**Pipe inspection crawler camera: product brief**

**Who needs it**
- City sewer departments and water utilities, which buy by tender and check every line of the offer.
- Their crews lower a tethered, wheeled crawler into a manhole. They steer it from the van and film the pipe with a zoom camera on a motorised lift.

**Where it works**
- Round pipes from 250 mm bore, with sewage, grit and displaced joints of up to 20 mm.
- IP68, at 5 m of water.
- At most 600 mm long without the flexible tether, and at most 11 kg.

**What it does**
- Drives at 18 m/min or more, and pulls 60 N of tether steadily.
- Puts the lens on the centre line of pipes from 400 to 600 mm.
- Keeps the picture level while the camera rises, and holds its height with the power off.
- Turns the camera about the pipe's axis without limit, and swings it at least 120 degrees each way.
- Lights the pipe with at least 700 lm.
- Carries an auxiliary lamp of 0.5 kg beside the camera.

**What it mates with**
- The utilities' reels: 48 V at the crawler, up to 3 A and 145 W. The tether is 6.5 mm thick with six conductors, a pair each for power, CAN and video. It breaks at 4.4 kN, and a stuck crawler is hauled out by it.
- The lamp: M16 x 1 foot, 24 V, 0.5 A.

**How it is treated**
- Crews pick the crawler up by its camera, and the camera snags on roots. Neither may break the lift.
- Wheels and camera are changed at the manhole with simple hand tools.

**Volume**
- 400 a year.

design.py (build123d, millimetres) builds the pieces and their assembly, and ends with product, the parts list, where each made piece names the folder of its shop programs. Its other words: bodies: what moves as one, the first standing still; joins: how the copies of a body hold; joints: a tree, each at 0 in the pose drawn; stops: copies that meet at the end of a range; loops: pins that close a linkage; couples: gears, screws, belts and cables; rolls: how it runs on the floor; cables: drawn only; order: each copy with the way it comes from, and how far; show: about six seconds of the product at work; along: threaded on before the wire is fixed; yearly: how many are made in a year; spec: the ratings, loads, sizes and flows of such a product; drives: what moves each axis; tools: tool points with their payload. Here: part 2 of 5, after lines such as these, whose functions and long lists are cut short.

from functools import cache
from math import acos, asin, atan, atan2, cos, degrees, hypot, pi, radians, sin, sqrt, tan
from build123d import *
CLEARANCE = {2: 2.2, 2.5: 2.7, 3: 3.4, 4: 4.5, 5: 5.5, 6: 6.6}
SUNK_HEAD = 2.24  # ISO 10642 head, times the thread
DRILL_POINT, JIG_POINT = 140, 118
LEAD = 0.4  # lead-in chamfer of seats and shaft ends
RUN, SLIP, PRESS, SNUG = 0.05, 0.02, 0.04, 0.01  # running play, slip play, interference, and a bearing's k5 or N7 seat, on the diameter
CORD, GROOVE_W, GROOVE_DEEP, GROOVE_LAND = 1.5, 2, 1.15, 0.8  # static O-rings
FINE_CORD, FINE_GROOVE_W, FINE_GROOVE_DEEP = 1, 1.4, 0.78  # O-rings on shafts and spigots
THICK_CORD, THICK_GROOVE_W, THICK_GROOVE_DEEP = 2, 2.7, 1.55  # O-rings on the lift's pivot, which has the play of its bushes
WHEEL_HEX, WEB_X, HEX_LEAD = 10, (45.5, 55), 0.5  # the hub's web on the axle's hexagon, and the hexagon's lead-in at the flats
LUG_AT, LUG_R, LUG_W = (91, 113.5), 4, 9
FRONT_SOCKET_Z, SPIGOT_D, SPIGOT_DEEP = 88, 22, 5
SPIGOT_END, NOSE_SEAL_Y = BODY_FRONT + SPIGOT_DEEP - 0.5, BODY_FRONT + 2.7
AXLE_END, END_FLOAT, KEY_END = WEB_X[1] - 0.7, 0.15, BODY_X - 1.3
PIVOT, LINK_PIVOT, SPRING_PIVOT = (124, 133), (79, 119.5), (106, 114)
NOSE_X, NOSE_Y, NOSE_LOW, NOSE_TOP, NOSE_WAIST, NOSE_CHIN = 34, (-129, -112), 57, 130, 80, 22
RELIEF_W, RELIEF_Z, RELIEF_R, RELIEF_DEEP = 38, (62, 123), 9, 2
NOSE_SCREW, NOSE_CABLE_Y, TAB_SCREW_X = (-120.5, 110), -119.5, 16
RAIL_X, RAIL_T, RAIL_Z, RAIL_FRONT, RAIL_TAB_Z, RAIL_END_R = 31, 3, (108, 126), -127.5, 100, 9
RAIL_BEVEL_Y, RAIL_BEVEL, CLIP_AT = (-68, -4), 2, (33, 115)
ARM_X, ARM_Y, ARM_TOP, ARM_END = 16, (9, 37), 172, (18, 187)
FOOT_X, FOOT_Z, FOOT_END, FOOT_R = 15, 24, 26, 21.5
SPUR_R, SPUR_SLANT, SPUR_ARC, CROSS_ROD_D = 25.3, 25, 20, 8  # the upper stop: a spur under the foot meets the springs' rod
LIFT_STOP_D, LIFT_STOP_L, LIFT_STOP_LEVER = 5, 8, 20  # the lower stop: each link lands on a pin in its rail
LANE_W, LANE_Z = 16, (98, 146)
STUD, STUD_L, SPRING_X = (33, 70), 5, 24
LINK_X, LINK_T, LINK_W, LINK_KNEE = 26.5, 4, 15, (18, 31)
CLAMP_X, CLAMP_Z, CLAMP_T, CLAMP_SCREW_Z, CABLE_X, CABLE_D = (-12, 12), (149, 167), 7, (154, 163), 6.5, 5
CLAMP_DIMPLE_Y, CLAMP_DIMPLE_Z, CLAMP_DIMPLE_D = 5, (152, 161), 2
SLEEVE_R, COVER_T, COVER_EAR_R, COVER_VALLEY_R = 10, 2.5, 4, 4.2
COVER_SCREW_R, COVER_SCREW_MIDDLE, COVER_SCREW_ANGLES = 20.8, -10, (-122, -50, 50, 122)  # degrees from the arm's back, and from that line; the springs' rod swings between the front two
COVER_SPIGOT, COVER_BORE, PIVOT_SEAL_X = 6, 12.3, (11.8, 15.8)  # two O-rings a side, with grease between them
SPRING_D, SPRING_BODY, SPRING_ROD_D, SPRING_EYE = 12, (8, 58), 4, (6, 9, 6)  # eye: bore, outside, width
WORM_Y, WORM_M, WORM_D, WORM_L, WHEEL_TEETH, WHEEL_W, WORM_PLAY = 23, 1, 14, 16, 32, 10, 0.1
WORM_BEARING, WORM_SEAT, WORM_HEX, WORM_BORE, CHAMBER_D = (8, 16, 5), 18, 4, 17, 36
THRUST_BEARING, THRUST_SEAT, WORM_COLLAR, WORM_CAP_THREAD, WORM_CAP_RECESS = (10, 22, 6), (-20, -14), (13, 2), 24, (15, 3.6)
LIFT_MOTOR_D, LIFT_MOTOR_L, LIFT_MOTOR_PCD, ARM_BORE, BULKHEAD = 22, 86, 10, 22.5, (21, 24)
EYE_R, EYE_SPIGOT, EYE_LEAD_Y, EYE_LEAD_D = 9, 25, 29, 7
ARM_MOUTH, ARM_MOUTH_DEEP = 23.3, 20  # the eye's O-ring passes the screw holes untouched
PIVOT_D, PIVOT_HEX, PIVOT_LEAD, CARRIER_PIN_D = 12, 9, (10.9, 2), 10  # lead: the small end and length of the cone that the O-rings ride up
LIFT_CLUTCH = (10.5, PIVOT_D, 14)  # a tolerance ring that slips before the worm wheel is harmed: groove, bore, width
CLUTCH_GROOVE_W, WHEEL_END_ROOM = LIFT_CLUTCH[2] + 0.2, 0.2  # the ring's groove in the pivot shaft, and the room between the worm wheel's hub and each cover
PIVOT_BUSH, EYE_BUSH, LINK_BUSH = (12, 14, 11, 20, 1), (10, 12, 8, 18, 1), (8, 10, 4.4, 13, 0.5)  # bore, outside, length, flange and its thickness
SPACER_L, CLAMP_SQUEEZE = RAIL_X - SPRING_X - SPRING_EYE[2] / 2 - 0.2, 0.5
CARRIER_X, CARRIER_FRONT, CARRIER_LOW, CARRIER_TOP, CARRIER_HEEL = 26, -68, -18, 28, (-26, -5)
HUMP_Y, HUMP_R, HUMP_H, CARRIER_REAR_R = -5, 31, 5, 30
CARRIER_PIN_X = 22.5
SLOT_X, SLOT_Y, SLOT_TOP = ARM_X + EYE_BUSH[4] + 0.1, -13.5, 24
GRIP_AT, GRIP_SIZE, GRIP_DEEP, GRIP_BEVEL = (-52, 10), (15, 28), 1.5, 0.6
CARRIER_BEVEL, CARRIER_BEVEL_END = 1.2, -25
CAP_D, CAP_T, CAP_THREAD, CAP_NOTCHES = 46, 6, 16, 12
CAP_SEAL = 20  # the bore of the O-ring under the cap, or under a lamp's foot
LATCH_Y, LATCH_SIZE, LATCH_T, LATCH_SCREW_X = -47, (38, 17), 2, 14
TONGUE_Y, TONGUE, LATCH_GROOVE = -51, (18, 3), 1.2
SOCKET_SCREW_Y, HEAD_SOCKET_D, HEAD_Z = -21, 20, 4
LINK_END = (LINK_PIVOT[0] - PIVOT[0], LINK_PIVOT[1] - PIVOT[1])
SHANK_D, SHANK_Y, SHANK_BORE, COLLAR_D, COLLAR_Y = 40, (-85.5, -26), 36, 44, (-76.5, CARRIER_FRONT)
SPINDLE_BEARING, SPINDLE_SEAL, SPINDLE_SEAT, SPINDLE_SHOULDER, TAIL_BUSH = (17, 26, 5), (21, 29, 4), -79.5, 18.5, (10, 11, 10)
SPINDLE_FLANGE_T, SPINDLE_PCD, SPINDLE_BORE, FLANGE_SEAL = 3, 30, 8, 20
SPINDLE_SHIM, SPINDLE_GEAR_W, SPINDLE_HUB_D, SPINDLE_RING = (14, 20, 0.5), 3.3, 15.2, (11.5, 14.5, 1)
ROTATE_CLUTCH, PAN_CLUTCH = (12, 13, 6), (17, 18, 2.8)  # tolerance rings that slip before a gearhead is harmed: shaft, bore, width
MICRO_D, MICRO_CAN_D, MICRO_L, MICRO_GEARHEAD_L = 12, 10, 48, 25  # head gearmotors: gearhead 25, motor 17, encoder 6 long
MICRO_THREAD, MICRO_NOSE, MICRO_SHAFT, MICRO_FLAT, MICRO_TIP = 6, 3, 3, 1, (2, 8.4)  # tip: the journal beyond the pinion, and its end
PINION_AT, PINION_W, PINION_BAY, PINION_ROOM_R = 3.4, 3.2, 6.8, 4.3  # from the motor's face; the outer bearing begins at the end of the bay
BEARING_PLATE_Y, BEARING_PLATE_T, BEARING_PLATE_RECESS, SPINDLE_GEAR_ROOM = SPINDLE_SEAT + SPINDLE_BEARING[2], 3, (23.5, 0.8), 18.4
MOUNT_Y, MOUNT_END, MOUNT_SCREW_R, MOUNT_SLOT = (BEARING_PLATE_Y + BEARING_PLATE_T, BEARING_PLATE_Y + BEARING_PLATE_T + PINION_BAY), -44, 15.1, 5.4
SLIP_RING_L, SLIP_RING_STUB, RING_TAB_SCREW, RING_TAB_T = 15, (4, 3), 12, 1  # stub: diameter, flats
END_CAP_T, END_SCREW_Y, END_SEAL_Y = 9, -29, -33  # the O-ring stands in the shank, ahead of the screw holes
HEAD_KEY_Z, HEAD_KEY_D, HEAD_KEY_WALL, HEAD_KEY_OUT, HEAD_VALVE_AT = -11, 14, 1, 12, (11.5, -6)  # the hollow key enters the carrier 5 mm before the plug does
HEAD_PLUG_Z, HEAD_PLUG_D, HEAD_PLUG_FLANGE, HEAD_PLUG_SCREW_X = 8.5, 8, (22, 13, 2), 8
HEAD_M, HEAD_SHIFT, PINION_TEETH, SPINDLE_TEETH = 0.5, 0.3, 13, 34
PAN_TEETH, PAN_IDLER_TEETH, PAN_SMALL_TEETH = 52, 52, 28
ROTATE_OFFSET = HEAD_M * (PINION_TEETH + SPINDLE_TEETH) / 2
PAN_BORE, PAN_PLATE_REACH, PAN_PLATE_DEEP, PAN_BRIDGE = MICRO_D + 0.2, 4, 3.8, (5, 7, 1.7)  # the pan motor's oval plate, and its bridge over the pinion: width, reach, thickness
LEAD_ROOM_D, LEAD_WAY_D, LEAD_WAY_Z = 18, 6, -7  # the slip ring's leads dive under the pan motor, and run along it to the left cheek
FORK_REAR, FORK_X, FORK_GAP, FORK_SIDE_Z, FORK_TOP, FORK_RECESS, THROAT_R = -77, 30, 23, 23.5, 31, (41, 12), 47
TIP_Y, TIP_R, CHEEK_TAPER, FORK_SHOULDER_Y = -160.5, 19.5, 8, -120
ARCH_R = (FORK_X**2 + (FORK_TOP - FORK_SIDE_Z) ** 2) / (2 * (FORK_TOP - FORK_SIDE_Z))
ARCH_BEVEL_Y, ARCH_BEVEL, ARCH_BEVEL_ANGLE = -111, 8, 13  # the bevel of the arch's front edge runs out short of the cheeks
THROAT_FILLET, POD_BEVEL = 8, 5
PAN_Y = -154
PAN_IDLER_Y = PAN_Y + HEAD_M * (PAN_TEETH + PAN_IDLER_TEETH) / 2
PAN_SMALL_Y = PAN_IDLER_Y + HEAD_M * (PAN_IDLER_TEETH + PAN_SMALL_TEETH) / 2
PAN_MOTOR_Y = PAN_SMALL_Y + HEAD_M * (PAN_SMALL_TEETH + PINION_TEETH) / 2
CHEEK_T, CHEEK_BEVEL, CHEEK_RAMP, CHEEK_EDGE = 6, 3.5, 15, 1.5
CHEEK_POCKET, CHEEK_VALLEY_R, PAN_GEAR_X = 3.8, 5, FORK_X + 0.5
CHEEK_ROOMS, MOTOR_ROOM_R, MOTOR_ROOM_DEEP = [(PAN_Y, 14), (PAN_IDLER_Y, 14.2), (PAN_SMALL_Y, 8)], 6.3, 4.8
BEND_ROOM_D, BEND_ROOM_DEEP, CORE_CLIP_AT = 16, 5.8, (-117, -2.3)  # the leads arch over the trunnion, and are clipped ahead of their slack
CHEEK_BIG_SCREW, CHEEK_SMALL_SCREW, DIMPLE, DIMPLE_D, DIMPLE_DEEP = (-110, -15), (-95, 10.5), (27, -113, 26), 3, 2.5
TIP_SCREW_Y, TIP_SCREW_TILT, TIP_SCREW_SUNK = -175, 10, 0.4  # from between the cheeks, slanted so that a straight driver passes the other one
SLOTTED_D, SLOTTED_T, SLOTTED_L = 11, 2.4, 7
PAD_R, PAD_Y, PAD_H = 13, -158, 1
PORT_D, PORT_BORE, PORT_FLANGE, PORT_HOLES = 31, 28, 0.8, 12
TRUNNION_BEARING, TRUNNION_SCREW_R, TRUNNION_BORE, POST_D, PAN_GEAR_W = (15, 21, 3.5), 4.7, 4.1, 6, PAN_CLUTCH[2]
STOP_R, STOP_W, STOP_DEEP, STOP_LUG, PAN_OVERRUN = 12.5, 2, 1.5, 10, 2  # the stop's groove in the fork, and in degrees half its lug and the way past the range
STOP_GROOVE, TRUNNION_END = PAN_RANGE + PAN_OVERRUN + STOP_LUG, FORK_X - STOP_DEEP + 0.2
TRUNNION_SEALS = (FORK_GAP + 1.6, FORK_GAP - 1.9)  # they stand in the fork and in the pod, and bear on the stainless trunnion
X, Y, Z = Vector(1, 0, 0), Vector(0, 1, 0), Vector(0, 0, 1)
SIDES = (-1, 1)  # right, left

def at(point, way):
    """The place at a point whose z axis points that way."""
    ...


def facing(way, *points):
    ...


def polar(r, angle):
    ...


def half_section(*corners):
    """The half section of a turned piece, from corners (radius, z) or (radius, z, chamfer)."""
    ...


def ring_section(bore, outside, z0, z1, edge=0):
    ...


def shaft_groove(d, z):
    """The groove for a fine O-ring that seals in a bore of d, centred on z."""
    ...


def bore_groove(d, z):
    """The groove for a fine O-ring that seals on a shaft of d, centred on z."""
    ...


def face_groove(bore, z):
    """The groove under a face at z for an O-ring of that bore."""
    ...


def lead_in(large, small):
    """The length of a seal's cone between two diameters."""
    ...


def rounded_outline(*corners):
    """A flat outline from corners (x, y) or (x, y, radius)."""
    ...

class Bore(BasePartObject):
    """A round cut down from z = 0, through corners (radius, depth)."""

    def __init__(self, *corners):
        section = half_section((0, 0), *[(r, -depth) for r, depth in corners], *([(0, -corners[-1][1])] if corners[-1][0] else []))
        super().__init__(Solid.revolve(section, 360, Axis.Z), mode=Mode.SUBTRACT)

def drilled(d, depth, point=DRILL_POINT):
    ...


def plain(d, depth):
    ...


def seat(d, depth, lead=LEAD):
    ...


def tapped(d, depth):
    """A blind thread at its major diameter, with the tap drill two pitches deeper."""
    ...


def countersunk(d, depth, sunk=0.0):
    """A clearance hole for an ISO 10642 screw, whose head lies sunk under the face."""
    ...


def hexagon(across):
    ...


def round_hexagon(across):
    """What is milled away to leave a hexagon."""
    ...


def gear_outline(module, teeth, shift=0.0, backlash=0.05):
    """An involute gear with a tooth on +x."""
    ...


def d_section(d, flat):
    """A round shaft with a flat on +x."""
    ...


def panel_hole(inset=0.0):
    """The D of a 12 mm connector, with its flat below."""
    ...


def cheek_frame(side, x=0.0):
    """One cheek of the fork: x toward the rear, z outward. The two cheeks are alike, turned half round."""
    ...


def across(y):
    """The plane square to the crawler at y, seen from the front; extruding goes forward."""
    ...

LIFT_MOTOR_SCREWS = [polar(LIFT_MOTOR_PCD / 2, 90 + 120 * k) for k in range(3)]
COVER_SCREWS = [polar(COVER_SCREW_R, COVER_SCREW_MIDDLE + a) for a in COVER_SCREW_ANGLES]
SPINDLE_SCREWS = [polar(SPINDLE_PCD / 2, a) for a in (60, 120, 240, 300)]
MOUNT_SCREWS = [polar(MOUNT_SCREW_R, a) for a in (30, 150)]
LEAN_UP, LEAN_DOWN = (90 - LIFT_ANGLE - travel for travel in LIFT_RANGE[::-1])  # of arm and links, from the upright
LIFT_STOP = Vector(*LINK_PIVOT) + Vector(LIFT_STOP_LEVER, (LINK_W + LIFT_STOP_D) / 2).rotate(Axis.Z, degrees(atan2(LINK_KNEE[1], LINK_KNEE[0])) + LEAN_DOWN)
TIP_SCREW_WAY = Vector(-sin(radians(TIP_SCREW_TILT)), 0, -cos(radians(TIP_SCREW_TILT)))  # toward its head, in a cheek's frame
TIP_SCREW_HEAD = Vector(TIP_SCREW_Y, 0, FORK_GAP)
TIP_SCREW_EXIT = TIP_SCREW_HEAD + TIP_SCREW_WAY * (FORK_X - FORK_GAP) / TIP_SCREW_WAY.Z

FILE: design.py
# ================================================================ lift
def make_nose():
    front, back = NOSE_Y
    with BuildPart() as nose:
        with BuildSketch(across(back)):
            with BuildLine():
                Polyline((0, NOSE_TOP), (NOSE_X, NOSE_TOP), (NOSE_X, NOSE_WAIST))
                TangentArc((NOSE_X, NOSE_WAIST), (NOSE_CHIN, NOSE_LOW), tangent=(0, -1))
                Line((NOSE_CHIN, NOSE_LOW), (0, NOSE_LOW))
                mirror(about=Plane.YZ)
            make_face()
        extrude(amount=back - front, dir=-Y)
        chamfer(nose.edges().group_by(Axis.Y)[0], 1)
        # the U-shaped relief
        with BuildSketch(across(front)):
            with BuildLine():
                bend = RELIEF_Z[0] + RELIEF_W / 2
                FilletPolyline((RELIEF_W / 2, bend), (RELIEF_W / 2, RELIEF_Z[1]), (-RELIEF_W / 2, RELIEF_Z[1]), (-RELIEF_W / 2, bend), radius=RELIEF_R)
                ThreePointArc((-RELIEF_W / 2, bend), (0, RELIEF_Z[0]), (RELIEF_W / 2, bend))
            make_face()
        extrude(amount=RELIEF_DEEP, dir=Y, mode=Mode.SUBTRACT)
        chamfer(nose.faces().sort_by(Axis.Y)[0].inner_wires()[0].edges(), RELIEF_DEEP - 0.6)
        # pockets for the rails
        pocket = rounded_outline((RAIL_FRONT - 0.3, RAIL_TAB_Z - 0.3, 2.2), (back + 5, RAIL_TAB_Z - 0.3), (back + 5, RAIL_Z[1] + 0.3), (RAIL_FRONT - 0.3, RAIL_Z[1] + 0.3, 2.2))
        for side in SIDES:
            extrude(Plane.YZ.offset(side * RAIL_X) * pocket, RAIL_T, dir=side * X, mode=Mode.SUBTRACT)
            with facing(side * X, (side * RAIL_X, *NOSE_SCREW)):
                tapped(6, 11)
        # the spigot that plugs into the body's camera socket
        with BuildSketch(across(back)):
            with Locations((0, FRONT_SOCKET_Z)):
                Circle((SPIGOT_D - RUN) / 2)
        extrude(amount=SPIGOT_END - back, dir=Y)
        chamfer(nose.edges().group_by(Axis.Y)[-1], LEAD)
        revolve(at((0, NOSE_SEAL_Y, FRONT_SOCKET_Z), Y) * shaft_groove(SPIGOT_D, 0), Axis((0, 0, FRONT_SOCKET_Z), Y), mode=Mode.SUBTRACT)
        with facing(Y, (0, SPIGOT_END, FRONT_SOCKET_Z)):
            seat(16, SPIGOT_END - back - 1)
        extrude(across(SPIGOT_END) * Pos(0, FRONT_SOCKET_Z) * panel_hole(), SPIGOT_END - front - 5, dir=-Y, mode=Mode.SUBTRACT)
        with Locations((0, NOSE_CABLE_Y, NOSE_TOP)):
            plain(CABLE_D + 1, NOSE_TOP - FRONT_SOCKET_Z)
            plain(10, 4)
        with Locations((TAB_SCREW_X, NOSE_CABLE_Y, NOSE_TOP)):
            tapped(3, 6)
    return nose.part


def make_grommet_tab():
    """Holds the cable's grommet down in the nose."""
    with BuildPart() as tab:
        with BuildSketch():
            with Locations((-4, 0)):
                RectangleRounded(16, 10, 2)
            Circle(CLEARANCE[3] / 2, mode=Mode.SUBTRACT)
        extrude(amount=1)
    return tab.part


def rail_outline():
    """x is the crawler's y, y its z."""
    low, top = RAIL_Z
    above, below = (Vector(*PIVOT) + Vector(*polar(RAIL_END_R, a)) for a in (106, -42))
    rise = (above.X - (above.Y - top) / tan(radians(16)), top, 50)
    heel = (below.X - (below.Y - low) / tan(radians(48)), low, 8)
    with BuildSketch() as outline:
        face = rounded_outline((RAIL_FRONT, RAIL_TAB_Z, 2.5), (NOSE_Y[1], RAIL_TAB_Z, 2), (NOSE_Y[1], low, 2), heel, (below.X, below.Y), PIVOT, (above.X, above.Y), rise, (RAIL_FRONT, top, 2.5))
        add(face)
        with Locations(PIVOT):
            Circle(RAIL_END_R)
    return outline.sketch


def make_left_rail(clip=True):
    """z = 0 is the inner face."""
    with BuildPart() as rail:
        extrude(rail_outline(), RAIL_T, dir=Z)
        for point, d in ((NOSE_SCREW, CLEARANCE[6]), (LUG_AT, CLEARANCE[4]), (SPRING_PIVOT, CLEARANCE[3]), (LINK_PIVOT, 6), ((LIFT_STOP.X, LIFT_STOP.Y), LIFT_STOP_D - SLIP), *([(CLIP_AT, 3)] if clip else [])):
            with Locations((*point, RAIL_T)):
                plain(d, RAIL_T)
        extrude(Pos(*PIVOT) * hexagon(PIVOT_HEX), RAIL_T, mode=Mode.SUBTRACT)
        # the bevel along the upper outer edge
        reach, start, end = RAIL_BEVEL + 1, *RAIL_BEVEL_Y
        with BuildSketch(Plane.YZ.offset(start)):
            Polygon((RAIL_Z[1] + 1, RAIL_T - reach), (RAIL_Z[1] + 1, RAIL_T), (RAIL_Z[1] + 1 - reach, RAIL_T), align=None)
        extrude(amount=end - start, dir=X, mode=Mode.SUBTRACT)
        with Locations(*[(y, RAIL_Z[1] + 1, RAIL_T) for y in RAIL_BEVEL_Y]):
            Bore((reach, 0), (0, reach))
    return rail.part


def make_right_rail():
    left = make_left_rail(clip=False)
    with BuildPart() as rail:
        add(left)
        mirror(about=Plane.YZ, mode=Mode.REPLACE)
    return rail.part


def make_link():
    with BuildPart() as link:
        with BuildSketch():
            SlotCenterPoint(Vector(*LINK_KNEE) / 2, LINK_KNEE, LINK_W)
            SlotCenterPoint((Vector(*LINK_KNEE) + Vector(*ARM_END)) / 2, ARM_END, LINK_W)
            with Locations((0, 0), ARM_END):
                Circle(LINK_BUSH[1] / 2, mode=Mode.SUBTRACT)
        extrude(amount=LINK_T)
    return link.part


def make_link_bush():
    """Its bore closes by the interference as it is pressed in; flange and rail keep it there."""
    r, outside, length, flange, thick = (LINK_BUSH[0] + 0.1) / 2, (LINK_BUSH[1] + 2 * PRESS) / 2, LINK_BUSH[2], LINK_BUSH[3] / 2, LINK_BUSH[4]
    with BuildPart() as bush:
        revolve(half_section((r, -length), (outside, -length, 0.3), (outside, 0), (flange, 0), (flange, thick), (r, thick)), Axis.Z)
    return bush.part


def make_spring_spacer():
    with BuildPart() as spacer:
        revolve(ring_section(SPRING_EYE[0] + 0.1, SPRING_EYE[1], 0, SPACER_L), Axis.Z)
    return spacer.part


def cross_rod(steps, thread, depth):
    """A rod that is alike at both ends: steps are (diameter, half length), from the middle outward."""
    half = [c for (d, _), (_, start), (_, end) in zip(steps, [(0, 0), *steps], steps) for c in ((d / 2, start), (d / 2, end, 0.3))][1:]
    end = steps[-1][1]
    with BuildPart() as rod:
        revolve(half_section((0, -end), *[(c[0], -c[1], *c[2:]) for c in half[::-1]], *half, (0, end)), Axis.Z)
        with Locations(at((0, 0, end), Z), at((0, 0, -end), -Z)):
            tapped(thread, depth)
    return rod.part


def make_link_shaft():
    return cross_rod([(12, LINK_X - LINK_BUSH[4]), (LINK_BUSH[0] - RUN, RAIL_X), (6 - SLIP, RAIL_X + RAIL_T - 0.2)], 4, 9)


def make_spring_rod():
    return cross_rod([(CROSS_ROD_D, SPRING_X - SPRING_EYE[2] / 2 - 0.1), (SPRING_EYE[0] - RUN, RAIL_X)], 3, 7)


def make_carrier_pin():
    """The heads of its two screws seat in its ends, and centre it in the carrier."""
    rod, head = cross_rod([(CARRIER_PIN_D - RUN, CARRIER_PIN_X)], 6, 11), SUNK_HEAD * 3 - (CARRIER_X - 1 - CARRIER_PIN_X)
    with BuildPart() as pin:
        add(rod)
        with Locations(*[at(side * CARRIER_PIN_X * Z, side * Z) for side in SIDES]):
            Bore((head, 0), (3, head - 3))
    return pin.part


def make_pivot_shaft():
    """Stands still between the rails. The tolerance ring in its groove holds the worm wheel, and the lands beside it centre the wheel. The covers' O-rings pass its hexagons untouched."""
    land, small, end = (PIVOT_D - RUN) / 2, PIVOT_LEAD[0] / 2, RAIL_X + RAIL_T - 0.2
    half = [(land, RAIL_X - PIVOT_LEAD[1]), (small, RAIL_X), (small, end, 0.3), (0, end)]
    with BuildPart() as shaft:
        revolve(half_section(*[(c[0], -c[1], *c[2:]) for c in half[::-1]], *half), Axis.Z)
        for side in SIDES:
            extrude(Pos(0, 0, side * RAIL_X) * round_hexagon(PIVOT_HEX - RUN), RAIL_T, dir=side * Z, mode=Mode.SUBTRACT)
            with facing(side * Z, (0, 0, side * end)):
                tapped(4, 9)
        revolve(ring_section(LIFT_CLUTCH[0], PIVOT_D, -CLUTCH_GROOVE_W / 2, CLUTCH_GROOVE_W / 2), Axis.Z, mode=Mode.SUBTRACT)
    return shaft.part


def make_link_pin():
    """z = 0 bears on the carrier's side."""
    r, neck = (LINK_BUSH[0] - RUN) / 2, RAIL_X - CARRIER_X
    with BuildPart() as pin:
        revolve(half_section((0, 0), (r, 0, 0.3), (r, neck), (7, neck), (7, neck + 3, 0.8), (0, neck + 3)), Axis.Z)
        with Locations((0, 0, neck + 3)):
            countersunk(4, neck + 3)
    return pin.part


def make_spring_stud():
    r, length = (SPRING_EYE[0] - RUN) / 2, STUD_L + SPRING_EYE[2] + 0.1
    with BuildPart() as stud:
        revolve(half_section((2.05, 0), (4, 0, 0.3), (4, STUD_L - 0.1), (r, STUD_L - 0.1), (r, length, 0.3), (2.05, length)), Axis.Z)
    return stud.part


def foot_spur():
    """Three corners of the spur, in the arm's frame: the root and tip of the face that lands on the springs' rod at the top of the lift, and the end of its back."""
    rod = (Vector(*SPRING_PIVOT) - Vector(*PIVOT)).rotate(Axis.Z, -LEAN_UP)
    along = rod.normalized().rotate(Axis.Z, SPUR_SLANT)
    touch = rod + along.rotate(Axis.Z, 90) * CROSS_ROD_D / 2
    root, tip = (touch + along * (sqrt(r**2 - touch.cross(along).Z ** 2) - touch.dot(along)) for r in (FOOT_R, SPUR_R))
    return [(p.X, p.Y) for p in (root, tip, tip.rotate(Axis.Z, SPUR_ARC))]


def foot_brow():
    """The rounded corner of the foot that holds the covers' upper front screws, and the point where its slope meets the barrel."""
    screw = Vector(*COVER_SCREWS[-1])
    to_arm = Vector(ARM_Y[0], FOOT_Z) - screw
    top = degrees(atan2(to_arm.Y, to_arm.X) + acos(COVER_EAR_R / to_arm.length))
    slope = degrees(atan2(screw.Y, screw.X) + acos((FOOT_R - COVER_EAR_R) / COVER_SCREW_R))
    corner = screw + Vector(*polar(COVER_EAR_R / cos(radians(slope - top) / 2), (slope + top) / 2))
    return (corner.X, corner.Y, COVER_EAR_R), polar(FOOT_R, slope)


def make_arm():
    front, back = ARM_Y
    spur, steady = foot_spur(), WORM_SEAT - WORM_BEARING[2] - LEAD
    with BuildPart() as arm:
        with BuildSketch(Plane.YZ):
            add(rounded_outline(*spur, (front, -FOOT_END), (back, -FOOT_END, 1), (back, ARM_TOP), (front, ARM_TOP), (front, FOOT_Z, 4.2), *foot_brow()))
            Circle(FOOT_R)
            fillet(vertices().sort_by_distance((*spur[0], 0))[0], 4.1)
        extrude(amount=ARM_X, both=True)
        for side in SIDES:
            # the foot is a little narrower, and takes a cover on each side
            with Locations((side * (FOOT_X + 1), 0, FOOT_Z)):
                Box(2, 4 * back, 4 * FOOT_Z, align=(Align.CENTER, Align.CENTER, Align.MAX), mode=Mode.SUBTRACT)
            with facing(side * X, (side * FOOT_X, 0, 0)):
                seat(CHAMBER_D, FOOT_X)
            with facing(side * X, *[(side * FOOT_X, y, z) for y, z in COVER_SCREWS]):
                tapped(3, 6.3)
            with facing(side * X, (side * ARM_X, *STUD)):
                tapped(4, 6)
        # the cable's lane on the front
        with BuildSketch(across(front)):
            with Locations((0, sum(LANE_Z) / 2)):
                SlotOverall(LANE_Z[1] - LANE_Z[0], LANE_W, rotation=90)
        extrude(amount=1, dir=Y, mode=Mode.SUBTRACT)
        with facing(-Y, *[(0, front, z) for z in CLAMP_SCREW_Z]):
            plain(CLEARANCE[3], WORM_Y - front)
        # the motor goes in from the top and the worm from below
        with Locations((0, WORM_Y, ARM_TOP)):
            seat(ARM_MOUTH, ARM_MOUTH_DEEP)
            Bore((ARM_MOUTH / 2, 0), (ARM_MOUTH / 2, ARM_MOUTH_DEEP), (ARM_BORE / 2, ARM_MOUTH_DEEP + (ARM_MOUTH - ARM_BORE) / 2), (ARM_BORE / 2, EYE_SPIGOT + 1))
            plain(LIFT_MOTOR_D + 0.2, ARM_TOP - BULKHEAD[1])
        # the worm's bore steps down: cap, thrust bearing, worm, steady bearing; both bearings slide in
        with facing(-Z, (0, WORM_Y, -FOOT_END)):
            plain(WORM_CAP_THREAD, 4.5)
            plain(WORM_CAP_THREAD - 1, FOOT_END + THRUST_SEAT[0])
            plain(WORM_BORE, FOOT_END + steady)
            plain(WORM_BEARING[1] - 2, FOOT_END + BULKHEAD[0])
            plain(5.5, FOOT_END + BULKHEAD[1])
        with facing(-Z, (0, WORM_Y, THRUST_SEAT[0])):
            seat(THRUST_BEARING[1] + SNUG, THRUST_BEARING[2])
        with facing(-Z, (0, WORM_Y, steady)):
            seat(WORM_BEARING[1] + SNUG, WORM_SEAT + END_FLOAT - steady)
        with facing(-Z, *[(x, WORM_Y + y, BULKHEAD[0]) for x, y in LIFT_MOTOR_SCREWS]):
            plain(CLEARANCE[2], BULKHEAD[1] - BULKHEAD[0])
    return arm.part


def make_arm_eye():
    """Closes the top of the arm, in the arm's frame."""
    front, back = ARM_Y
    toward = Vector(back - ARM_END[0], ARM_TOP + 3 - ARM_END[1])
    touch = Vector(*ARM_END) + Vector(*polar(EYE_R, degrees(atan2(toward.Y, toward.X) + acos(EYE_R / toward.length))))
    with BuildPart() as eye:
        with BuildSketch(Plane.YZ):
            Polygon((front, ARM_TOP), (back, ARM_TOP), (back, ARM_TOP + 3), (touch.X, touch.Y), (front, ARM_END[1]), align=None)
            with Locations(ARM_END):
                Circle(EYE_R)
        extrude(amount=ARM_X, both=True)
        spigot, step = Pos(0, WORM_Y, ARM_TOP), 5 - ARM_MOUTH_DEEP
        revolve(spigot * half_section((0, -EYE_SPIGOT), ((ARM_BORE - RUN) / 2, -EYE_SPIGOT, 0.6), ((ARM_BORE - RUN) / 2, step), ((ARM_MOUTH - RUN) / 2, step), ((ARM_MOUTH - RUN) / 2, 0), (0, 0)),
                Axis((0, WORM_Y, 0), Z))
        revolve(spigot * shaft_groove(ARM_BORE, 2.5 - EYE_SPIGOT), Axis((0, WORM_Y, 0), Z), mode=Mode.SUBTRACT)
        for side in SIDES:
            with facing(side * X, (side * ARM_X, *ARM_END)):
                seat(EYE_BUSH[1], ARM_X)
        with facing(-Y, *[(0, WORM_Y - ARM_MOUTH / 2, z) for z in CLAMP_SCREW_Z]):
            tapped(3, 8.4)
        with facing(-Z, (0, EYE_LEAD_Y, ARM_TOP - EYE_SPIGOT)):
            plain(EYE_LEAD_D, 2 * EYE_SPIGOT)  # the motor's plug passes, and its lead's seal shuts the hole
    return eye.part


def make_cable_clamp():
    """In the arm's frame. It squeezes the cable against the arm, and its two screws also hold the arm's eye."""
    with BuildPart() as clamp:
        with BuildSketch(across(ARM_Y[0])):
            with Locations((sum(CLAMP_X) / 2, sum(CLAMP_Z) / 2)):
                RectangleRounded(CLAMP_X[1] - CLAMP_X[0], CLAMP_Z[1] - CLAMP_Z[0], 1.5)
        extrude(amount=CLAMP_T)
        chamfer(clamp.edges().group_by(Axis.Y)[0], 0.6)
        with Locations((CABLE_X, ARM_Y[0], sum(CLAMP_Z) / 2)):
            Box(CABLE_D + 0.2, 2 * (CABLE_D - CLAMP_SQUEEZE), 30, mode=Mode.SUBTRACT)
        with facing(-Y, *[(0, ARM_Y[0] - CLAMP_T, z) for z in CLAMP_SCREW_Z]):
            countersunk(3, CLAMP_T)
        with facing(-X, *[(CLAMP_X[0], CLAMP_DIMPLE_Y, z) for z in CLAMP_DIMPLE_Z]):
            drilled(CLAMP_DIMPLE_D, 2 * CLAMP_DIMPLE_D, JIG_POINT)
    return clamp.part


def make_pivot_cover():
    """z is the distance from the crawler's middle plane. Its spigot centres it, and four screws hold its flange flat on the foot."""
    inner, face, end = FOOT_X - COVER_SPIGOT, FOOT_X + COVER_T, RAIL_X - PIVOT_BUSH[4] - 0.1
    spigot, bore, bush_end = (CHAMBER_D - SLIP) / 2, COVER_BORE / 2, end - PIVOT_BUSH[2] - 0.5
    screws = [polar(COVER_SCREW_R, a) for a in COVER_SCREW_ANGLES]
    with BuildPart() as cover:
        revolve(half_section((bore, inner, LEAD), (spigot, inner, LEAD), (spigot, face), (SLEEVE_R, face), (SLEEVE_R, end, 0.5),
                             (PIVOT_BUSH[1] / 2, end, LEAD), (PIVOT_BUSH[1] / 2, bush_end), (bore, bush_end)), Axis.Z)
        with BuildSketch(Plane.XY.offset(FOOT_X)) as flange:
            Circle(FOOT_R)
            with Locations(*screws):
                Circle(COVER_EAR_R)
            fillet([v for v in flange.vertices() if abs(v.Y) > 1 and abs(hypot(v.X, v.Y) - FOOT_R) < 0.01], COVER_VALLEY_R)
            Circle(SLEEVE_R, mode=Mode.SUBTRACT)
        extrude(amount=COVER_T)
        with Locations(*[(x, y, face) for x, y in screws]):
            countersunk(3, COVER_T)
        revolve(shaft_groove(CHAMBER_D, FOOT_X - COVER_SPIGOT / 2), Axis.Z, mode=Mode.SUBTRACT)
        for z in PIVOT_SEAL_X:
            revolve(ring_section(PIVOT_D, PIVOT_D + 2 * THICK_GROOVE_DEEP, z - THICK_GROOVE_W / 2, z + THICK_GROOVE_W / 2), Axis.Z, mode=Mode.SUBTRACT)
    return cover.part


WORM_LEAD = pi * WORM_M


def make_worm():
    """Single start, right hand; a gap faces +x at z = 0. A screw clamps the thrust bearing on its lower end, and that thread also takes a puller."""
    tip, root, collar = WORM_D / 2 + WORM_M, WORM_D / 2 - 1.25 * WORM_M, WORM_COLLAR[0] / 2
    upper, lower, neck = (WORM_BEARING[0] - SNUG) / 2, (THRUST_BEARING[0] + SNUG) / 2, root - 0.1
    shoulder, end, collar_z = WORM_SEAT - WORM_BEARING[2], THRUST_SEAT[0] + 0.2, THRUST_SEAT[1] + WORM_COLLAR[1]
    gap = [(r, way * (WORM_LEAD / 4 + WORM_PLAY / 4 + (r - WORM_D / 2) * tan(radians(20)))) for r, way in ((root, -1), (tip + 0.2, -1), (tip + 0.2, 1), (root, 1))]
    turn = Solid.sweep(half_section(*gap), Wire([Edge.make_helix(WORM_LEAD, WORM_LEAD, WORM_D / 2)]), is_frenet=True)
    with BuildPart() as worm:
        revolve(half_section((0, -WORM_L / 2), (tip, -WORM_L / 2), (tip, WORM_L / 2), (0, WORM_L / 2)), Axis.Z)
        for k in range(-3, 3):
            add(Pos(0, 0, k * WORM_LEAD) * turn, mode=Mode.SUBTRACT)
        revolve(half_section((0, end), (lower, end, LEAD), (lower, THRUST_SEAT[1]), (collar, THRUST_SEAT[1]), (collar, collar_z), (neck, collar_z), (neck, shoulder), (upper, shoulder),
                             (upper, WORM_SEAT, LEAD), (0, WORM_SEAT)), Axis.Z)
        with Locations((0, 0, WORM_SEAT)):
            drilled(WORM_HEX, 7)
            seat(WORM_HEX, 1, HEX_LEAD)
        extrude(Pos(0, 0, WORM_SEAT) * hexagon(WORM_HEX + RUN), -5, mode=Mode.SUBTRACT)
        with facing(-Z, (0, 0, end)):
            tapped(4, 8)
    return worm.part


def make_worm_cap():
    """Screws into the arm's foot and clamps the thrust bearing's outer ring at z = 0; thread sealant locks and seals it."""
    r, length, recess = WORM_CAP_THREAD / 2, FOOT_END + THRUST_SEAT[0], WORM_CAP_RECESS[0] / 2
    with BuildPart() as cap:
        revolve(half_section((0, WORM_CAP_RECESS[1]), (recess, WORM_CAP_RECESS[1]), (recess, 0), (r - 1.2, 0), (r - 1.2, 1.8), (r, 1.8, 0.6), (r, length, 0.6), (0, length)), Axis.Z)
        with Locations(*[(s * (r - 3), 0, length) for s in SIDES]):
            drilled(2.5, 2)
    return cap.part

def make_carrier():
    top = CARRIER_TOP + HUMP_H
    rear = HUMP_Y + CARRIER_REAR_R
    with BuildPart() as carrier:
        with BuildSketch(Plane.YZ):
            Polygon((CARRIER_FRONT, CARRIER_LOW), (CARRIER_HEEL[0], CARRIER_LOW), (rear, CARRIER_HEEL[1]), (rear, CARRIER_TOP), (CARRIER_FRONT, CARRIER_TOP), align=None)
        extrude(amount=CARRIER_X, both=True)
        chamfer(carrier.edges().group_by(Axis.Y)[0], CARRIER_BEVEL)
        with Locations((0, HUMP_Y, CARRIER_TOP)):
            Cone(HUMP_R, HUMP_R - HUMP_H, HUMP_H, align=(Align.CENTER, Align.CENTER, Align.MIN))
        with BuildSketch():
            with Locations((0, HUMP_Y)):
                Circle(CARRIER_REAR_R)
                Rectangle(4 * CARRIER_X, -CARRIER_FRONT, align=(Align.CENTER, Align.MAX))
            Rectangle(2 * CARRIER_X, -4 * CARRIER_FRONT, mode=Mode.INTERSECT)
        extrude(amount=top, both=True, mode=Mode.INTERSECT)
        # the slot for the arm
        with BuildSketch(across(SLOT_Y)):
            with Locations((0, SLOT_TOP)):
                RectangleRounded(2 * SLOT_X, 60, 4.2, align=(Align.CENTER, Align.MAX))
        extrude(amount=rear - SLOT_Y, dir=Y, mode=Mode.SUBTRACT)
        for side in SIDES:
            x = side * CARRIER_X
            with BuildSketch(Plane.YZ.offset(x)):
                with Locations(GRIP_AT):
                    RectangleRounded(*GRIP_SIZE, 3.2)
            extrude(amount=GRIP_DEEP, dir=-side * X, mode=Mode.SUBTRACT)
            chamfer(carrier.faces().sort_by(Axis.X)[0 if side < 0 else -1].inner_wires()[0].edges(), GRIP_BEVEL)
            # the top edge's bevel runs out before the hump
            with BuildSketch(across(CARRIER_BEVEL_END)):
                with Locations((x, CARRIER_TOP)):
                    RegularPolygon(CARRIER_BEVEL, 4)
            extrude(amount=CARRIER_BEVEL_END - CARRIER_FRONT, mode=Mode.SUBTRACT)
            with Locations((x, CARRIER_BEVEL_END, CARRIER_TOP)):
                Bore((CARRIER_BEVEL, 0), (0, CARRIER_BEVEL))
            with facing(side * X, (x, 0, 0)):
                Bore((SUNK_HEAD * 3 + 1, 0), (CARRIER_PIN_D / 2, SUNK_HEAD * 3 + 1 - CARRIER_PIN_D / 2), (CARRIER_PIN_D / 2, CARRIER_X - SLOT_X))
            with facing(side * X, (x, SOCKET_SCREW_Y, HEAD_Z)):
                seat(11, 4, 0.8)
                plain(4, CARRIER_X)
            with facing(side * X, (x, *LINK_END)):
                tapped(4, 9.2)
        # the head's bore with its socket and key hole
        with facing(-Y, (0, CARRIER_FRONT, HEAD_Z)):
            seat(SHANK_D, SHANK_Y[1] - CARRIER_FRONT, 0.5)
        with facing(-Y, (0, SHANK_Y[1], HEAD_Z + HEAD_PLUG_Z)):
            plain(HEAD_SOCKET_D, SLOT_Y - SHANK_Y[1])
        with facing(-Y, (0, SHANK_Y[1], HEAD_Z + HEAD_KEY_Z)):
            seat(HEAD_KEY_D, SLOT_Y - SHANK_Y[1], 0.5)
        # the latch's recess, and the lamp socket's thread with its seal groove
        with BuildSketch(Plane.XY.offset(CARRIER_TOP)):
            with Locations((0, LATCH_Y)):
                RectangleRounded(LATCH_SIZE[0] + 0.8, LATCH_SIZE[1] + 0.8, 3.2)
        extrude(amount=-LATCH_T / 2, mode=Mode.SUBTRACT)
        with Locations(*[(s * LATCH_SCREW_X, LATCH_Y, CARRIER_TOP - LATCH_T / 2) for s in SIDES]):
            tapped(3, 5.5)
        with BuildSketch(Plane.XY.offset(CARRIER_TOP)):
            with Locations((0, TONGUE_Y)):
                SlotOverall(TONGUE[0] + 0.4, TONGUE[1] + 0.1)
        extrude(amount=HEAD_Z - CARRIER_TOP, mode=Mode.SUBTRACT)
        with Locations((0, HUMP_Y, top)):
            plain(CAP_THREAD, top - SLOT_TOP)
        revolve(Pos(0, HUMP_Y) * face_groove(CAP_SEAL, top), Axis((0, HUMP_Y, 0), Z), mode=Mode.SUBTRACT)
    return carrier.part


def make_latch():
    """Its tongue stands in the carrier's slot and the shank's groove, and takes a pull on the head in shear."""
    with BuildPart() as latch:
        with BuildSketch():
            RectangleRounded(*LATCH_SIZE, 3)
            with Locations((0, 3.5)):
                SlotOverall(18, 4, mode=Mode.SUBTRACT)
            with Locations(*[(s * LATCH_SCREW_X, 0) for s in SIDES]):
                Circle(CLEARANCE[3] / 2, mode=Mode.SUBTRACT)
        extrude(amount=LATCH_T)
        with BuildSketch():
            with Locations((0, TONGUE_Y - LATCH_Y)):
                SlotOverall(*TONGUE)
        extrude(amount=HEAD_Z + SHANK_D / 2 - LATCH_GROOVE + RUN - CARRIER_TOP + LATCH_T / 2)
    return latch.part


def make_socket_cap():
    r = CAP_THREAD / 2
    with BuildPart() as cap:
        revolve(half_section((0, -5), (r, -5, 0.6), (r, -1.5), (r - 0.8, -1.5), (r - 0.8, 0), (CAP_D / 2, 0, 0.5), (CAP_D / 2, CAP_T, 1), (0, CAP_T)), Axis.Z)
        with Locations((0, 0, CAP_T)), PolarLocations(CAP_D / 2 + 2.4, CAP_NOTCHES):
            plain(7, CAP_T - 2)
    return cap.part


# ================================================================ camera head
def make_shank():
    """The head's fixed housing; z is the head's y. The seal goes in from the front, the bearing from behind."""
    front, rear = SHANK_Y
    r, bore, seat_r = (SHANK_D - RUN) / 2, SHANK_BORE / 2, (SPINDLE_BEARING[1] - SNUG) / 2
    through, seal_end = SPINDLE_BEARING[1] / 2 - 1.5, front + SPINDLE_SEAL[2]
    with BuildPart() as shank:
        revolve(half_section((SPINDLE_SEAL[1] / 2, front, LEAD), (r, front, 0.6), (r, COLLAR_Y[0]), (COLLAR_D / 2, COLLAR_Y[0], 0.5), (COLLAR_D / 2, COLLAR_Y[1]), (r, COLLAR_Y[1]),
                             (r, rear, LEAD), (bore, rear, LEAD), (bore, BEARING_PLATE_Y), (seat_r, BEARING_PLATE_Y, 0.3), (seat_r, SPINDLE_SEAT),
                             (through, SPINDLE_SEAT), (through, seal_end), (SPINDLE_SEAL[1] / 2, seal_end)), Axis.Z)
        revolve(ring_section(SHANK_D - 2 * LATCH_GROOVE, COLLAR_D, TONGUE_Y - TONGUE[1] / 2 - 0.1, TONGUE_Y + TONGUE[1] / 2 + 0.1), Axis.Z, mode=Mode.SUBTRACT)
        revolve(bore_groove(SHANK_BORE, END_SEAL_Y), Axis.Z, mode=Mode.SUBTRACT)
        with Locations(*[(x, -y, BEARING_PLATE_Y) for x, y in MOUNT_SCREWS]):
            tapped(2.5, 5)
        for side in SIDES:
            with facing(side * X, (side * SHANK_D / 2, 0, END_SCREW_Y)):
                countersunk(2, 4, 0.2)
    return shank.part


def make_end_cap():
    """z is the head's y, and -y is up. Its hollow key houses the rotate motor's tail; the plug's oval flange lies in a pocket, which clocks its pins to the key."""
    rear, r = SHANK_Y[1], (SHANK_BORE - RUN) / 2
    front, pocket = rear - END_CAP_T, rear - HEAD_PLUG_FLANGE[2]
    with BuildPart() as cap:
        revolve(half_section((0, front), (r - LEAD, front), (r, front + lead_in(2 * LEAD, 0)), (r, rear), (0, rear)), Axis.Z)
        with Locations((0, -HEAD_KEY_Z, rear)):
            Cylinder(HEAD_KEY_D / 2 - RUN, HEAD_KEY_OUT, align=(Align.CENTER, Align.CENTER, Align.MIN))
        chamfer(cap.edges().group_by(Axis.Z)[-1], 0.5)
        with facing(-Z, (0, -HEAD_KEY_Z, front)):
            plain(HEAD_KEY_D - 2 * HEAD_KEY_WALL, END_CAP_T + HEAD_KEY_OUT - HEAD_KEY_WALL)
        with BuildSketch(Plane.XY.offset(rear)):
            with Locations((0, -HEAD_PLUG_Z)):
                SlotOverall(HEAD_PLUG_FLANGE[0] + 0.1, HEAD_PLUG_FLANGE[1] + 0.1)
        extrude(amount=pocket - rear, mode=Mode.SUBTRACT)
        with Locations((0, -HEAD_PLUG_Z, pocket)):
            plain(HEAD_PLUG_D + RUN, END_CAP_T)
        with Locations(*[(s * HEAD_PLUG_SCREW_X, -HEAD_PLUG_Z, pocket) for s in SIDES]):
            tapped(2, 4.6)
        with Locations((HEAD_VALVE_AT[0], -HEAD_VALVE_AT[1], rear)):
            plain(5, END_CAP_T)
        for side in SIDES:
            with facing(side * X, (side * SHANK_BORE / 2, 0, END_SCREW_Y)):
                tapped(2, 4.8)
    return cap.part


def make_bearing_plate():
    """Clamps the outer ring of the spindle's bearing, and bears the tip of the rotate motor's shaft. z is the head's y, and -y is up."""
    hole, recess, r = SPINDLE_GEAR_ROOM / 2, BEARING_PLATE_RECESS[0] / 2, (SHANK_BORE - RUN) / 2
    front, floor = BEARING_PLATE_Y, BEARING_PLATE_Y + BEARING_PLATE_RECESS[1]
    with BuildPart() as plate:
        revolve(half_section((hole, floor), (recess, floor), (recess, front), (r, front, LEAD), (r, MOUNT_Y[0]), (hole, MOUNT_Y[0])), Axis.Z)
        with Locations((0, ROTATE_OFFSET, MOUNT_Y[0])):
            plain(MICRO_TIP[0], BEARING_PLATE_T)
        with Locations(*[(x, -y, MOUNT_Y[0]) for x, y in MOUNT_SCREWS]):
            plain(CLEARANCE[2.5], BEARING_PLATE_T)
    return plate.part


def make_motor_mount():
    """Carries the rotate motor and, 28 mm behind the spindle's bearing, the bush of its tail. z is the head's y, and -y is up."""
    flat_at = ROTATE_OFFSET - MICRO_D / 2 - 0.15
    with BuildPart() as mount:
        revolve(ring_section(0, SHANK_BORE - RUN, MOUNT_Y[0], MOUNT_END, LEAD), Axis.Z)
        # behind the motor's wall it is cut away for the motor and the two screws
        with BuildSketch(Plane.XY.offset(MOUNT_END)):
            with Locations((0, flat_at)):
                Rectangle(2 * SHANK_BORE, SHANK_BORE, align=(Align.CENTER, Align.MIN))
            for x, y in [(0, -TAIL_BUSH[0] / 3), *MOUNT_SCREWS]:
                SlotCenterPoint((1.5 * x, -1.5 * y), (x, -y), MOUNT_SLOT)
        extrude(amount=MOUNT_Y[1] - MOUNT_END, mode=Mode.SUBTRACT)
        with BuildSketch(Plane.XY.offset(MOUNT_Y[0])):
            Circle(SPINDLE_GEAR_ROOM / 2)
            with Locations((0, ROTATE_OFFSET)):
                Circle(PINION_ROOM_R)
        extrude(amount=PINION_BAY - MICRO_NOSE, mode=Mode.SUBTRACT)
        with facing(-Z, (0, 0, MOUNT_Y[0])):
            plain(SPINDLE_RING[1] + 1, PINION_BAY - 1)
        with Locations((0, 0, MOUNT_END)):
            seat(*TAIL_BUSH[1:])
            plain(TAIL_BUSH[0] + 0.4, MOUNT_END - MOUNT_Y[0])
        with Locations((0, -RING_TAB_SCREW, MOUNT_END)):
            tapped(2.5, 6)
        for point, d in (((0, ROTATE_OFFSET), MICRO_THREAD), *[((x, -y), CLEARANCE[2.5]) for x, y in MOUNT_SCREWS]):
            with Locations((*point, MOUNT_Y[1])):
                plain(d, MOUNT_Y[1] - MOUNT_Y[0])
    return mount.part


def make_ring_tab():
    """Its fork keeps the slip ring's stub from turning."""
    with BuildPart() as tab:
        with BuildSketch():
            with Locations((0, -RING_TAB_SCREW / 2)):
                RectangleRounded(8, RING_TAB_SCREW + 7, 1)
            SlotCenterPoint((0, 2), (0, -1), SLIP_RING_STUB[1] + 0.2, mode=Mode.SUBTRACT)
            with Locations((0, -RING_TAB_SCREW)):
                Circle(CLEARANCE[2.5] / 2, mode=Mode.SUBTRACT)
        extrude(amount=RING_TAB_T)
    return tab.part


SPINDLE_GEAR_Y, SPINDLE_LAND_END = BEARING_PLATE_Y + SPINDLE_SHIM[2], SPINDLE_SEAT - lead_in(SPINDLE_SEAL[0], SPINDLE_SHOULDER)
SPINDLE_RING_Y, SPINDLE_END = SPINDLE_GEAR_Y + ROTATE_CLUTCH[2], MOUNT_END - 0.5


def make_spindle():
    """z is the head's y. The seal rides up a cone on to its ground land; bearing, shim and gear slide on, and a circlip holds them against the shoulder. The slip ring lies in the tail."""
    floor, bore, flange = FORK_REAR - FORK_RECESS[1], SPINDLE_BORE / 2, (FORK_RECESS[0] - RUN) / 2
    seal, journal, shim, gear, tail = SPINDLE_SEAL[0] / 2, (SPINDLE_BEARING[0] - SNUG) / 2, (SPINDLE_SHIM[0] - RUN) / 2, ROTATE_CLUTCH[0] / 2, (TAIL_BUSH[0] - RUN) / 2
    step, groove_end = BEARING_PLATE_Y - 0.2, SPINDLE_RING_Y + SPINDLE_RING[2]
    with BuildPart() as spindle:
        revolve(half_section((bore, floor, 1), (flange, floor, LEAD), (flange, floor + SPINDLE_FLANGE_T), (seal, floor + SPINDLE_FLANGE_T), (seal, SPINDLE_LAND_END), (SPINDLE_SHOULDER / 2, SPINDLE_SEAT),
                             (journal, SPINDLE_SEAT), (journal, step, LEAD), (shim, step), (shim, SPINDLE_GEAR_Y - 0.1), (gear, SPINDLE_GEAR_Y - 0.1),
                             (gear, groove_end + 1, 0.3), (tail, groove_end + 1), (tail, SPINDLE_END, 0.3), (bore, SPINDLE_END, 0.3)), Axis.Z)
        revolve(ring_section(SPINDLE_RING[0], SPINDLE_RING[1], SPINDLE_RING_Y, groove_end + RUN), Axis.Z, mode=Mode.SUBTRACT)
        with Locations(*[(x, y, floor + SPINDLE_FLANGE_T) for x, y in SPINDLE_SCREWS]):
            countersunk(2.5, SPINDLE_FLANGE_T)
    return spindle.part


def small_gear(teeth, shift, width, bore):
    with BuildPart() as gear:
        extrude(gear_outline(HEAD_M, teeth, shift, 0.03), width)
        with Locations((0, 0, width)):
            seat(bore, width, 0.3)
    return gear.part


def make_spindle_gear():
    """Its hub reaches through the bearing plate, and it drives the spindle through the tolerance ring in its bore."""
    _, bore, length = ROTATE_CLUTCH
    with BuildPart() as gear:
        Cylinder(SPINDLE_HUB_D / 2, length, align=(Align.CENTER, Align.CENTER, Align.MIN))
        extrude(Pos(0, 0, length) * gear_outline(HEAD_M, SPINDLE_TEETH, -HEAD_SHIFT, 0.03), SPINDLE_GEAR_W, dir=-Z)
        with Locations((0, 0, length)):
            seat(bore, length, 0.2)
    return gear.part


def pan_plate_outline(width):
    """An oval that starts at the pan motor's axis; x is the head's y."""
    with BuildSketch() as outline:
        with Locations((0, -PAN_PLATE_REACH / 2)):
            SlotCenterToCenter(PAN_PLATE_REACH, width, rotation=90)
    return outline.sketch


def make_pan_plate():
    """On the bench the pinion is laid under its bridge, which bears the tip of the shaft, and the pan motor is screwed in. Its oval pocket takes the torque, and the cheek cover keeps it down."""
    width, reach, thick = PAN_BRIDGE
    with BuildPart() as plate:
        extrude(pan_plate_outline(PAN_BORE - 2 * SLIP), MICRO_NOSE, dir=Z)
        with BuildSketch(Plane.XY.offset(MICRO_NOSE)):
            SlotCenterPoint((0, -reach / 2), (0, 0), width)
        extrude(amount=PINION_BAY + thick - MICRO_NOSE)
        with Locations((0, -PINION_ROOM_R, MICRO_NOSE)):
            Box(MICRO_D, MICRO_D, PINION_BAY - MICRO_NOSE, align=(Align.CENTER, Align.MIN, Align.MIN), mode=Mode.SUBTRACT)
        with facing(-Z, (0, 0, 0)):
            plain(MICRO_THREAD, MICRO_NOSE)
            plain(MICRO_TIP[0], PINION_BAY + thick)
    return plate.part


def make_head_pinion():
    """Bonded on the motor's D shaft."""
    with BuildPart() as pinion:
        extrude(gear_outline(HEAD_M, PINION_TEETH, HEAD_SHIFT, 0.03), PINION_W)
        extrude(d_section(MICRO_SHAFT + RUN, MICRO_FLAT + RUN / 2), PINION_W, dir=Z, mode=Mode.SUBTRACT)
    return pinion.part


def make_pan_idler():
    return small_gear(PAN_IDLER_TEETH, HEAD_SHIFT, CHEEK_POCKET - 0.3, POST_D)


def make_small_pan_idler():
    return small_gear(PAN_SMALL_TEETH, -HEAD_SHIFT, CHEEK_POCKET - 0.3, POST_D)


def make_idler_post():
    with BuildPart() as post:
        revolve(half_section((1.55, 0), ((POST_D - RUN) / 2, 0), ((POST_D - RUN) / 2, CHEEK_POCKET, 0.3), (1.55, CHEEK_POCKET)), Axis.Z)
    return post.part


CHEEK_TOUCH = Vector(TIP_Y, 0) + Vector(*polar(TIP_R, 90 + CHEEK_TAPER))


def cheek_knee(half_height):
    return CHEEK_TOUCH.X + (half_height - CHEEK_TOUCH.Y) / tan(radians(CHEEK_TAPER))


def cheek_outline(half_height):
    """x is the head's y: a wedge with a round tip, no higher than half_height."""
    touch, knee = CHEEK_TOUCH, cheek_knee(half_height)
    with BuildSketch() as outline:
        with BuildLine():
            Polyline((touch.X, -touch.Y), (knee, -half_height), (FORK_REAR, -half_height), (FORK_REAR, half_height), (knee, half_height), (touch.X, touch.Y))
            ThreePointArc((touch.X, touch.Y), (TIP_Y - TIP_R, 0), (touch.X, -touch.Y))
        make_face()
    return outline.sketch


def cheek_rooms(grown=0.0):
    """The room of the pan gears or, grown and rounded, a line of the seal round it."""
    with BuildSketch() as rooms:
        for y, r in CHEEK_ROOMS:
            with Locations((y, 0)):
                Circle(r + grown)
        with Locations((PAN_MOTOR_Y, 0)):
            add(pan_plate_outline(2 * (MOTOR_ROOM_R + grown)))
        if grown:
            fillet([v for v in rooms.vertices() if abs(v.Y) > 1 and v.X < PAN_MOTOR_Y], CHEEK_VALLEY_R - grown)
    return rooms.sketch


def stop_arc(half_angle):
    """The middle line of the pan stop's lug or groove, about the pan axis."""
    return Edge.make_three_point_arc(*[polar(STOP_R, 180 + k * half_angle) for k in (-1, 0, 1)])


def arch_bevel_line(side):
    """Three points of the arc on which the bevel's slope ends, just outside the upper or lower arch."""
    return [Vector(x, ARCH_BEVEL_Y, side * (z + FORK_TOP - ARCH_R)) for x, z in (polar(ARCH_R + 1, 90 + k * ARCH_BEVEL_ANGLE) for k in (-1, 0, 1))]


def make_fork():
    floor = FORK_REAR - FORK_RECESS[1]
    with BuildPart() as fork:
        # a wedge with a shoulder, between two arches, hollowed to the pod's swing
        knee = cheek_knee(FORK_SIDE_Z)
        with BuildSketch(Plane.YZ):
            add(cheek_outline(FORK_SIDE_Z))
            shoulder = [(knee, FORK_SIDE_Z), (FORK_SHOULDER_Y, FORK_TOP + 0.5), (FORK_REAR, FORK_TOP + 0.5)]
            Polygon(*[(y, -z) for y, z in shoulder], *shoulder[::-1], align=None)
            fillet([v for v in vertices() if abs(v.X - knee) < 0.01], 10)
        extrude(amount=FORK_X, both=True)
        throat = rounded_outline((-FORK_GAP, PAN_Y), (FORK_GAP, PAN_Y), (FORK_GAP, PAN_Y + THROAT_R, THROAT_FILLET), (-FORK_GAP, PAN_Y + THROAT_R, THROAT_FILLET))
        revolve(throat, Axis((0, PAN_Y, 0), X), mode=Mode.SUBTRACT)
        with BuildSketch(across(FORK_REAR)):
            with BuildLine():
                for s in SIDES:
                    ThreePointArc((-FORK_X, s * FORK_SIDE_Z), (0, s * FORK_TOP), (FORK_X, s * FORK_SIDE_Z))
                    Line((s * FORK_X, -FORK_SIDE_Z), (s * FORK_X, FORK_SIDE_Z))
            make_face()
        extrude(amount=FORK_REAR - TIP_Y + TIP_R + 1, dir=-Y, mode=Mode.INTERSECT)
        # the bevel of each arch's front edge
        for side in SIDES:
            start, middle, end = arch_bevel_line(side)
            slope = [(0, 0), (-ARCH_BEVEL, -ARCH_BEVEL), (-ARCH_BEVEL, -2 * ARCH_BEVEL), (0, -2 * ARCH_BEVEL)]
            axis = Axis((0, 0, side * (FORK_TOP - ARCH_R)), Y)
            section = Face(Wire.make_polygon([middle + side * out * Z + back * Y for out, back in slope]))
            revolve(section.rotate(axis, -ARCH_BEVEL_ANGLE), axis, 2 * ARCH_BEVEL_ANGLE, mode=Mode.SUBTRACT)
            with facing(-Y, *[point - 2 * ARCH_BEVEL * Y for point in (start, end)]):
                Bore((ARCH_BEVEL, 0), (ARCH_BEVEL, ARCH_BEVEL), (0, 2 * ARCH_BEVEL))
        # the spindle's recess
        with facing(Y, (0, FORK_REAR, 0)):
            seat(*FORK_RECESS)
            plain(LEAD_ROOM_D, FORK_REAR - PAN_MOTOR_Y + 1)
        revolve(at((0, floor, 0), Y) * face_groove(FLANGE_SEAL, 0), Axis.Y, mode=Mode.SUBTRACT)
        with facing(Y, *[(x, floor, z) for x, z in SPINDLE_SCREWS]):
            tapped(2.5, 6)
        # the pan motor lies across the bridge, with the leads' way under it
        with facing(X, (FORK_X, PAN_MOTOR_Y, 0)):
            plain(PAN_BORE, 2 * FORK_X)
        with facing(X, (FORK_X, PAN_MOTOR_Y, LEAD_WAY_Z)):
            plain(LEAD_WAY_D, FORK_X)
        extrude(cheek_frame(-1, FORK_X) * Pos(PAN_MOTOR_Y, 0) * pan_plate_outline(PAN_BORE), PAN_PLATE_DEEP, dir=X, mode=Mode.SUBTRACT)
        for side in SIDES:
            with Locations(cheek_frame(side, FORK_X)):
                with Locations((PAN_Y, 0)):
                    seat(TRUNNION_BEARING[1] - SNUG, TRUNNION_BEARING[2], 0.3)
                    plain(TRUNNION_BEARING[1] - 2.5, TRUNNION_BEARING[2] + 0.3)
                    plain(TRUNNION_BEARING[0] + 0.1, FORK_X - FORK_GAP)
                with Locations((PAN_IDLER_Y, 0), (PAN_SMALL_Y, 0), CHEEK_BIG_SCREW):
                    tapped(3, 4.8)
                with Locations(CHEEK_SMALL_SCREW):
                    tapped(2, 5)
            extrude(cheek_frame(side, FORK_X) * (cheek_rooms(GROOVE_LAND + GROOVE_W) - cheek_rooms(GROOVE_LAND)), GROOVE_DEEP, dir=-side * X, mode=Mode.SUBTRACT)
            revolve(at((0, PAN_Y, 0), side * X) * bore_groove(TRUNNION_BEARING[0], TRUNNION_SEALS[0]), Axis((0, PAN_Y, 0), X), mode=Mode.SUBTRACT)
            with Locations(cheek_frame(side)), facing(TIP_SCREW_WAY, TIP_SCREW_HEAD + TIP_SCREW_WAY):
                countersunk(2, FORK_X - FORK_GAP + 3, TIP_SCREW_SUNK + 1)
            # a dimple in the upper and the lower edge of each cheek
            with facing(side * Z, *[(s * DIMPLE[0], DIMPLE[1], side * DIMPLE[2]) for s in SIDES]):
                drilled(DIMPLE_D, DIMPLE_DEEP, JIG_POINT)
        # the groove whose ends stop the pan
        with BuildSketch(cheek_frame(1, FORK_X)):
            with Locations((PAN_Y, 0)):
                SlotArc(stop_arc(STOP_GROOVE), STOP_W)
        extrude(amount=-STOP_DEEP, mode=Mode.SUBTRACT)
    return fork.part


def make_cheek_cover():
    """x is the head's y; z = 0 lies on the fork."""
    with BuildPart() as cover:
        extrude(cheek_outline(FORK_SIDE_Z), CHEEK_T, dir=Z)
        chamfer([e for e in cover.edges().group_by(Axis.Z)[-1] if e.center().X < FORK_REAR - 1], CHEEK_BEVEL)
        with BuildSketch(Plane.XZ):
            Polygon((FORK_REAR, CHEEK_EDGE), (FORK_REAR, CHEEK_T), (FORK_REAR - CHEEK_RAMP, CHEEK_T), align=None)
        extrude(amount=FORK_TOP, both=True, mode=Mode.SUBTRACT)
        with BuildSketch(Plane.XY.offset(CHEEK_T)):
            with Locations(((PAD_Y + PAN_IDLER_Y) / 2, 0)):
                SlotCenterToCenter(PAN_IDLER_Y - PAD_Y, 2 * PAD_R)
            with Locations((PAN_IDLER_Y, 0)):
                Circle(PORT_D / 2 + 1.5, mode=Mode.SUBTRACT)
            fillet(vertices().group_by(Axis.X)[-1], 1.2)
        extrude(amount=PAD_H)
        chamfer(cover.edges().group_by(Axis.Z)[-1], 0.7)
        extrude(cheek_rooms(), CHEEK_POCKET, dir=Z, mode=Mode.SUBTRACT)
        extrude(Pos(PAN_MOTOR_Y, 0) * pan_plate_outline(2 * MOTOR_ROOM_R), MOTOR_ROOM_DEEP, dir=Z, mode=Mode.SUBTRACT)
        with facing(-Z, (PAN_Y, 0, 0)):
            plain(BEND_ROOM_D, BEND_ROOM_DEEP)
        with Locations(Plane.XY.offset(CHEEK_T)):
            with Locations((PAN_IDLER_Y, 0)):
                plain(PORT_D + 0.2, PORT_FLANGE + FINE_GROOVE_DEEP)
                plain(PORT_BORE, CHEEK_T)
            with Locations((PAN_SMALL_Y, 0)):
                countersunk(3, CHEEK_T)
            with Locations(CHEEK_SMALL_SCREW):
                countersunk(2, CHEEK_T)
            with Locations(CHEEK_BIG_SCREW):
                plain(12, 2.8)
                plain(CLEARANCE[3], CHEEK_T)
        # the thread of the screw that holds the front of the seal down
        with facing(TIP_SCREW_WAY, TIP_SCREW_EXIT - FORK_X * Z + TIP_SCREW_WAY * 0.5):
            tapped(2, 4.3)
    return cover.part


def make_slotted_screw():
    with BuildPart() as screw:
        revolve(half_section((0, -SLOTTED_L), (1.5, -SLOTTED_L, 0.4), (1.5, -1.5), (1.1, -1.5), (1.1, 0), (SLOTTED_D / 2, 0), (SLOTTED_D / 2, SLOTTED_T, 0.5), (0, SLOTTED_T)), Axis.Z)
        with Locations((0, 0, SLOTTED_T)):
            Box(SLOTTED_D, 1.6, SLOTTED_T, mode=Mode.SUBTRACT)
    return screw.part


def make_port_cover():
    """The round cover over the pan idler; z = 0 is its face. It bottoms on the post, with an O-ring under its flange."""
    spigot, depth = (PORT_BORE - RUN) / 2, CHEEK_T - CHEEK_POCKET
    with BuildPart() as cover:
        revolve(half_section((0, -depth), (spigot, -depth, 0.3), (spigot, -PORT_FLANGE), (PORT_D / 2, -PORT_FLANGE), (PORT_D / 2, 0, 0.3), (0, 0)), Axis.Z)
        countersunk(3, depth)
        with Locations(*[(0, s * PORT_HOLES) for s in SIDES]):
            drilled(2.5, 0.8)
    return cover.part
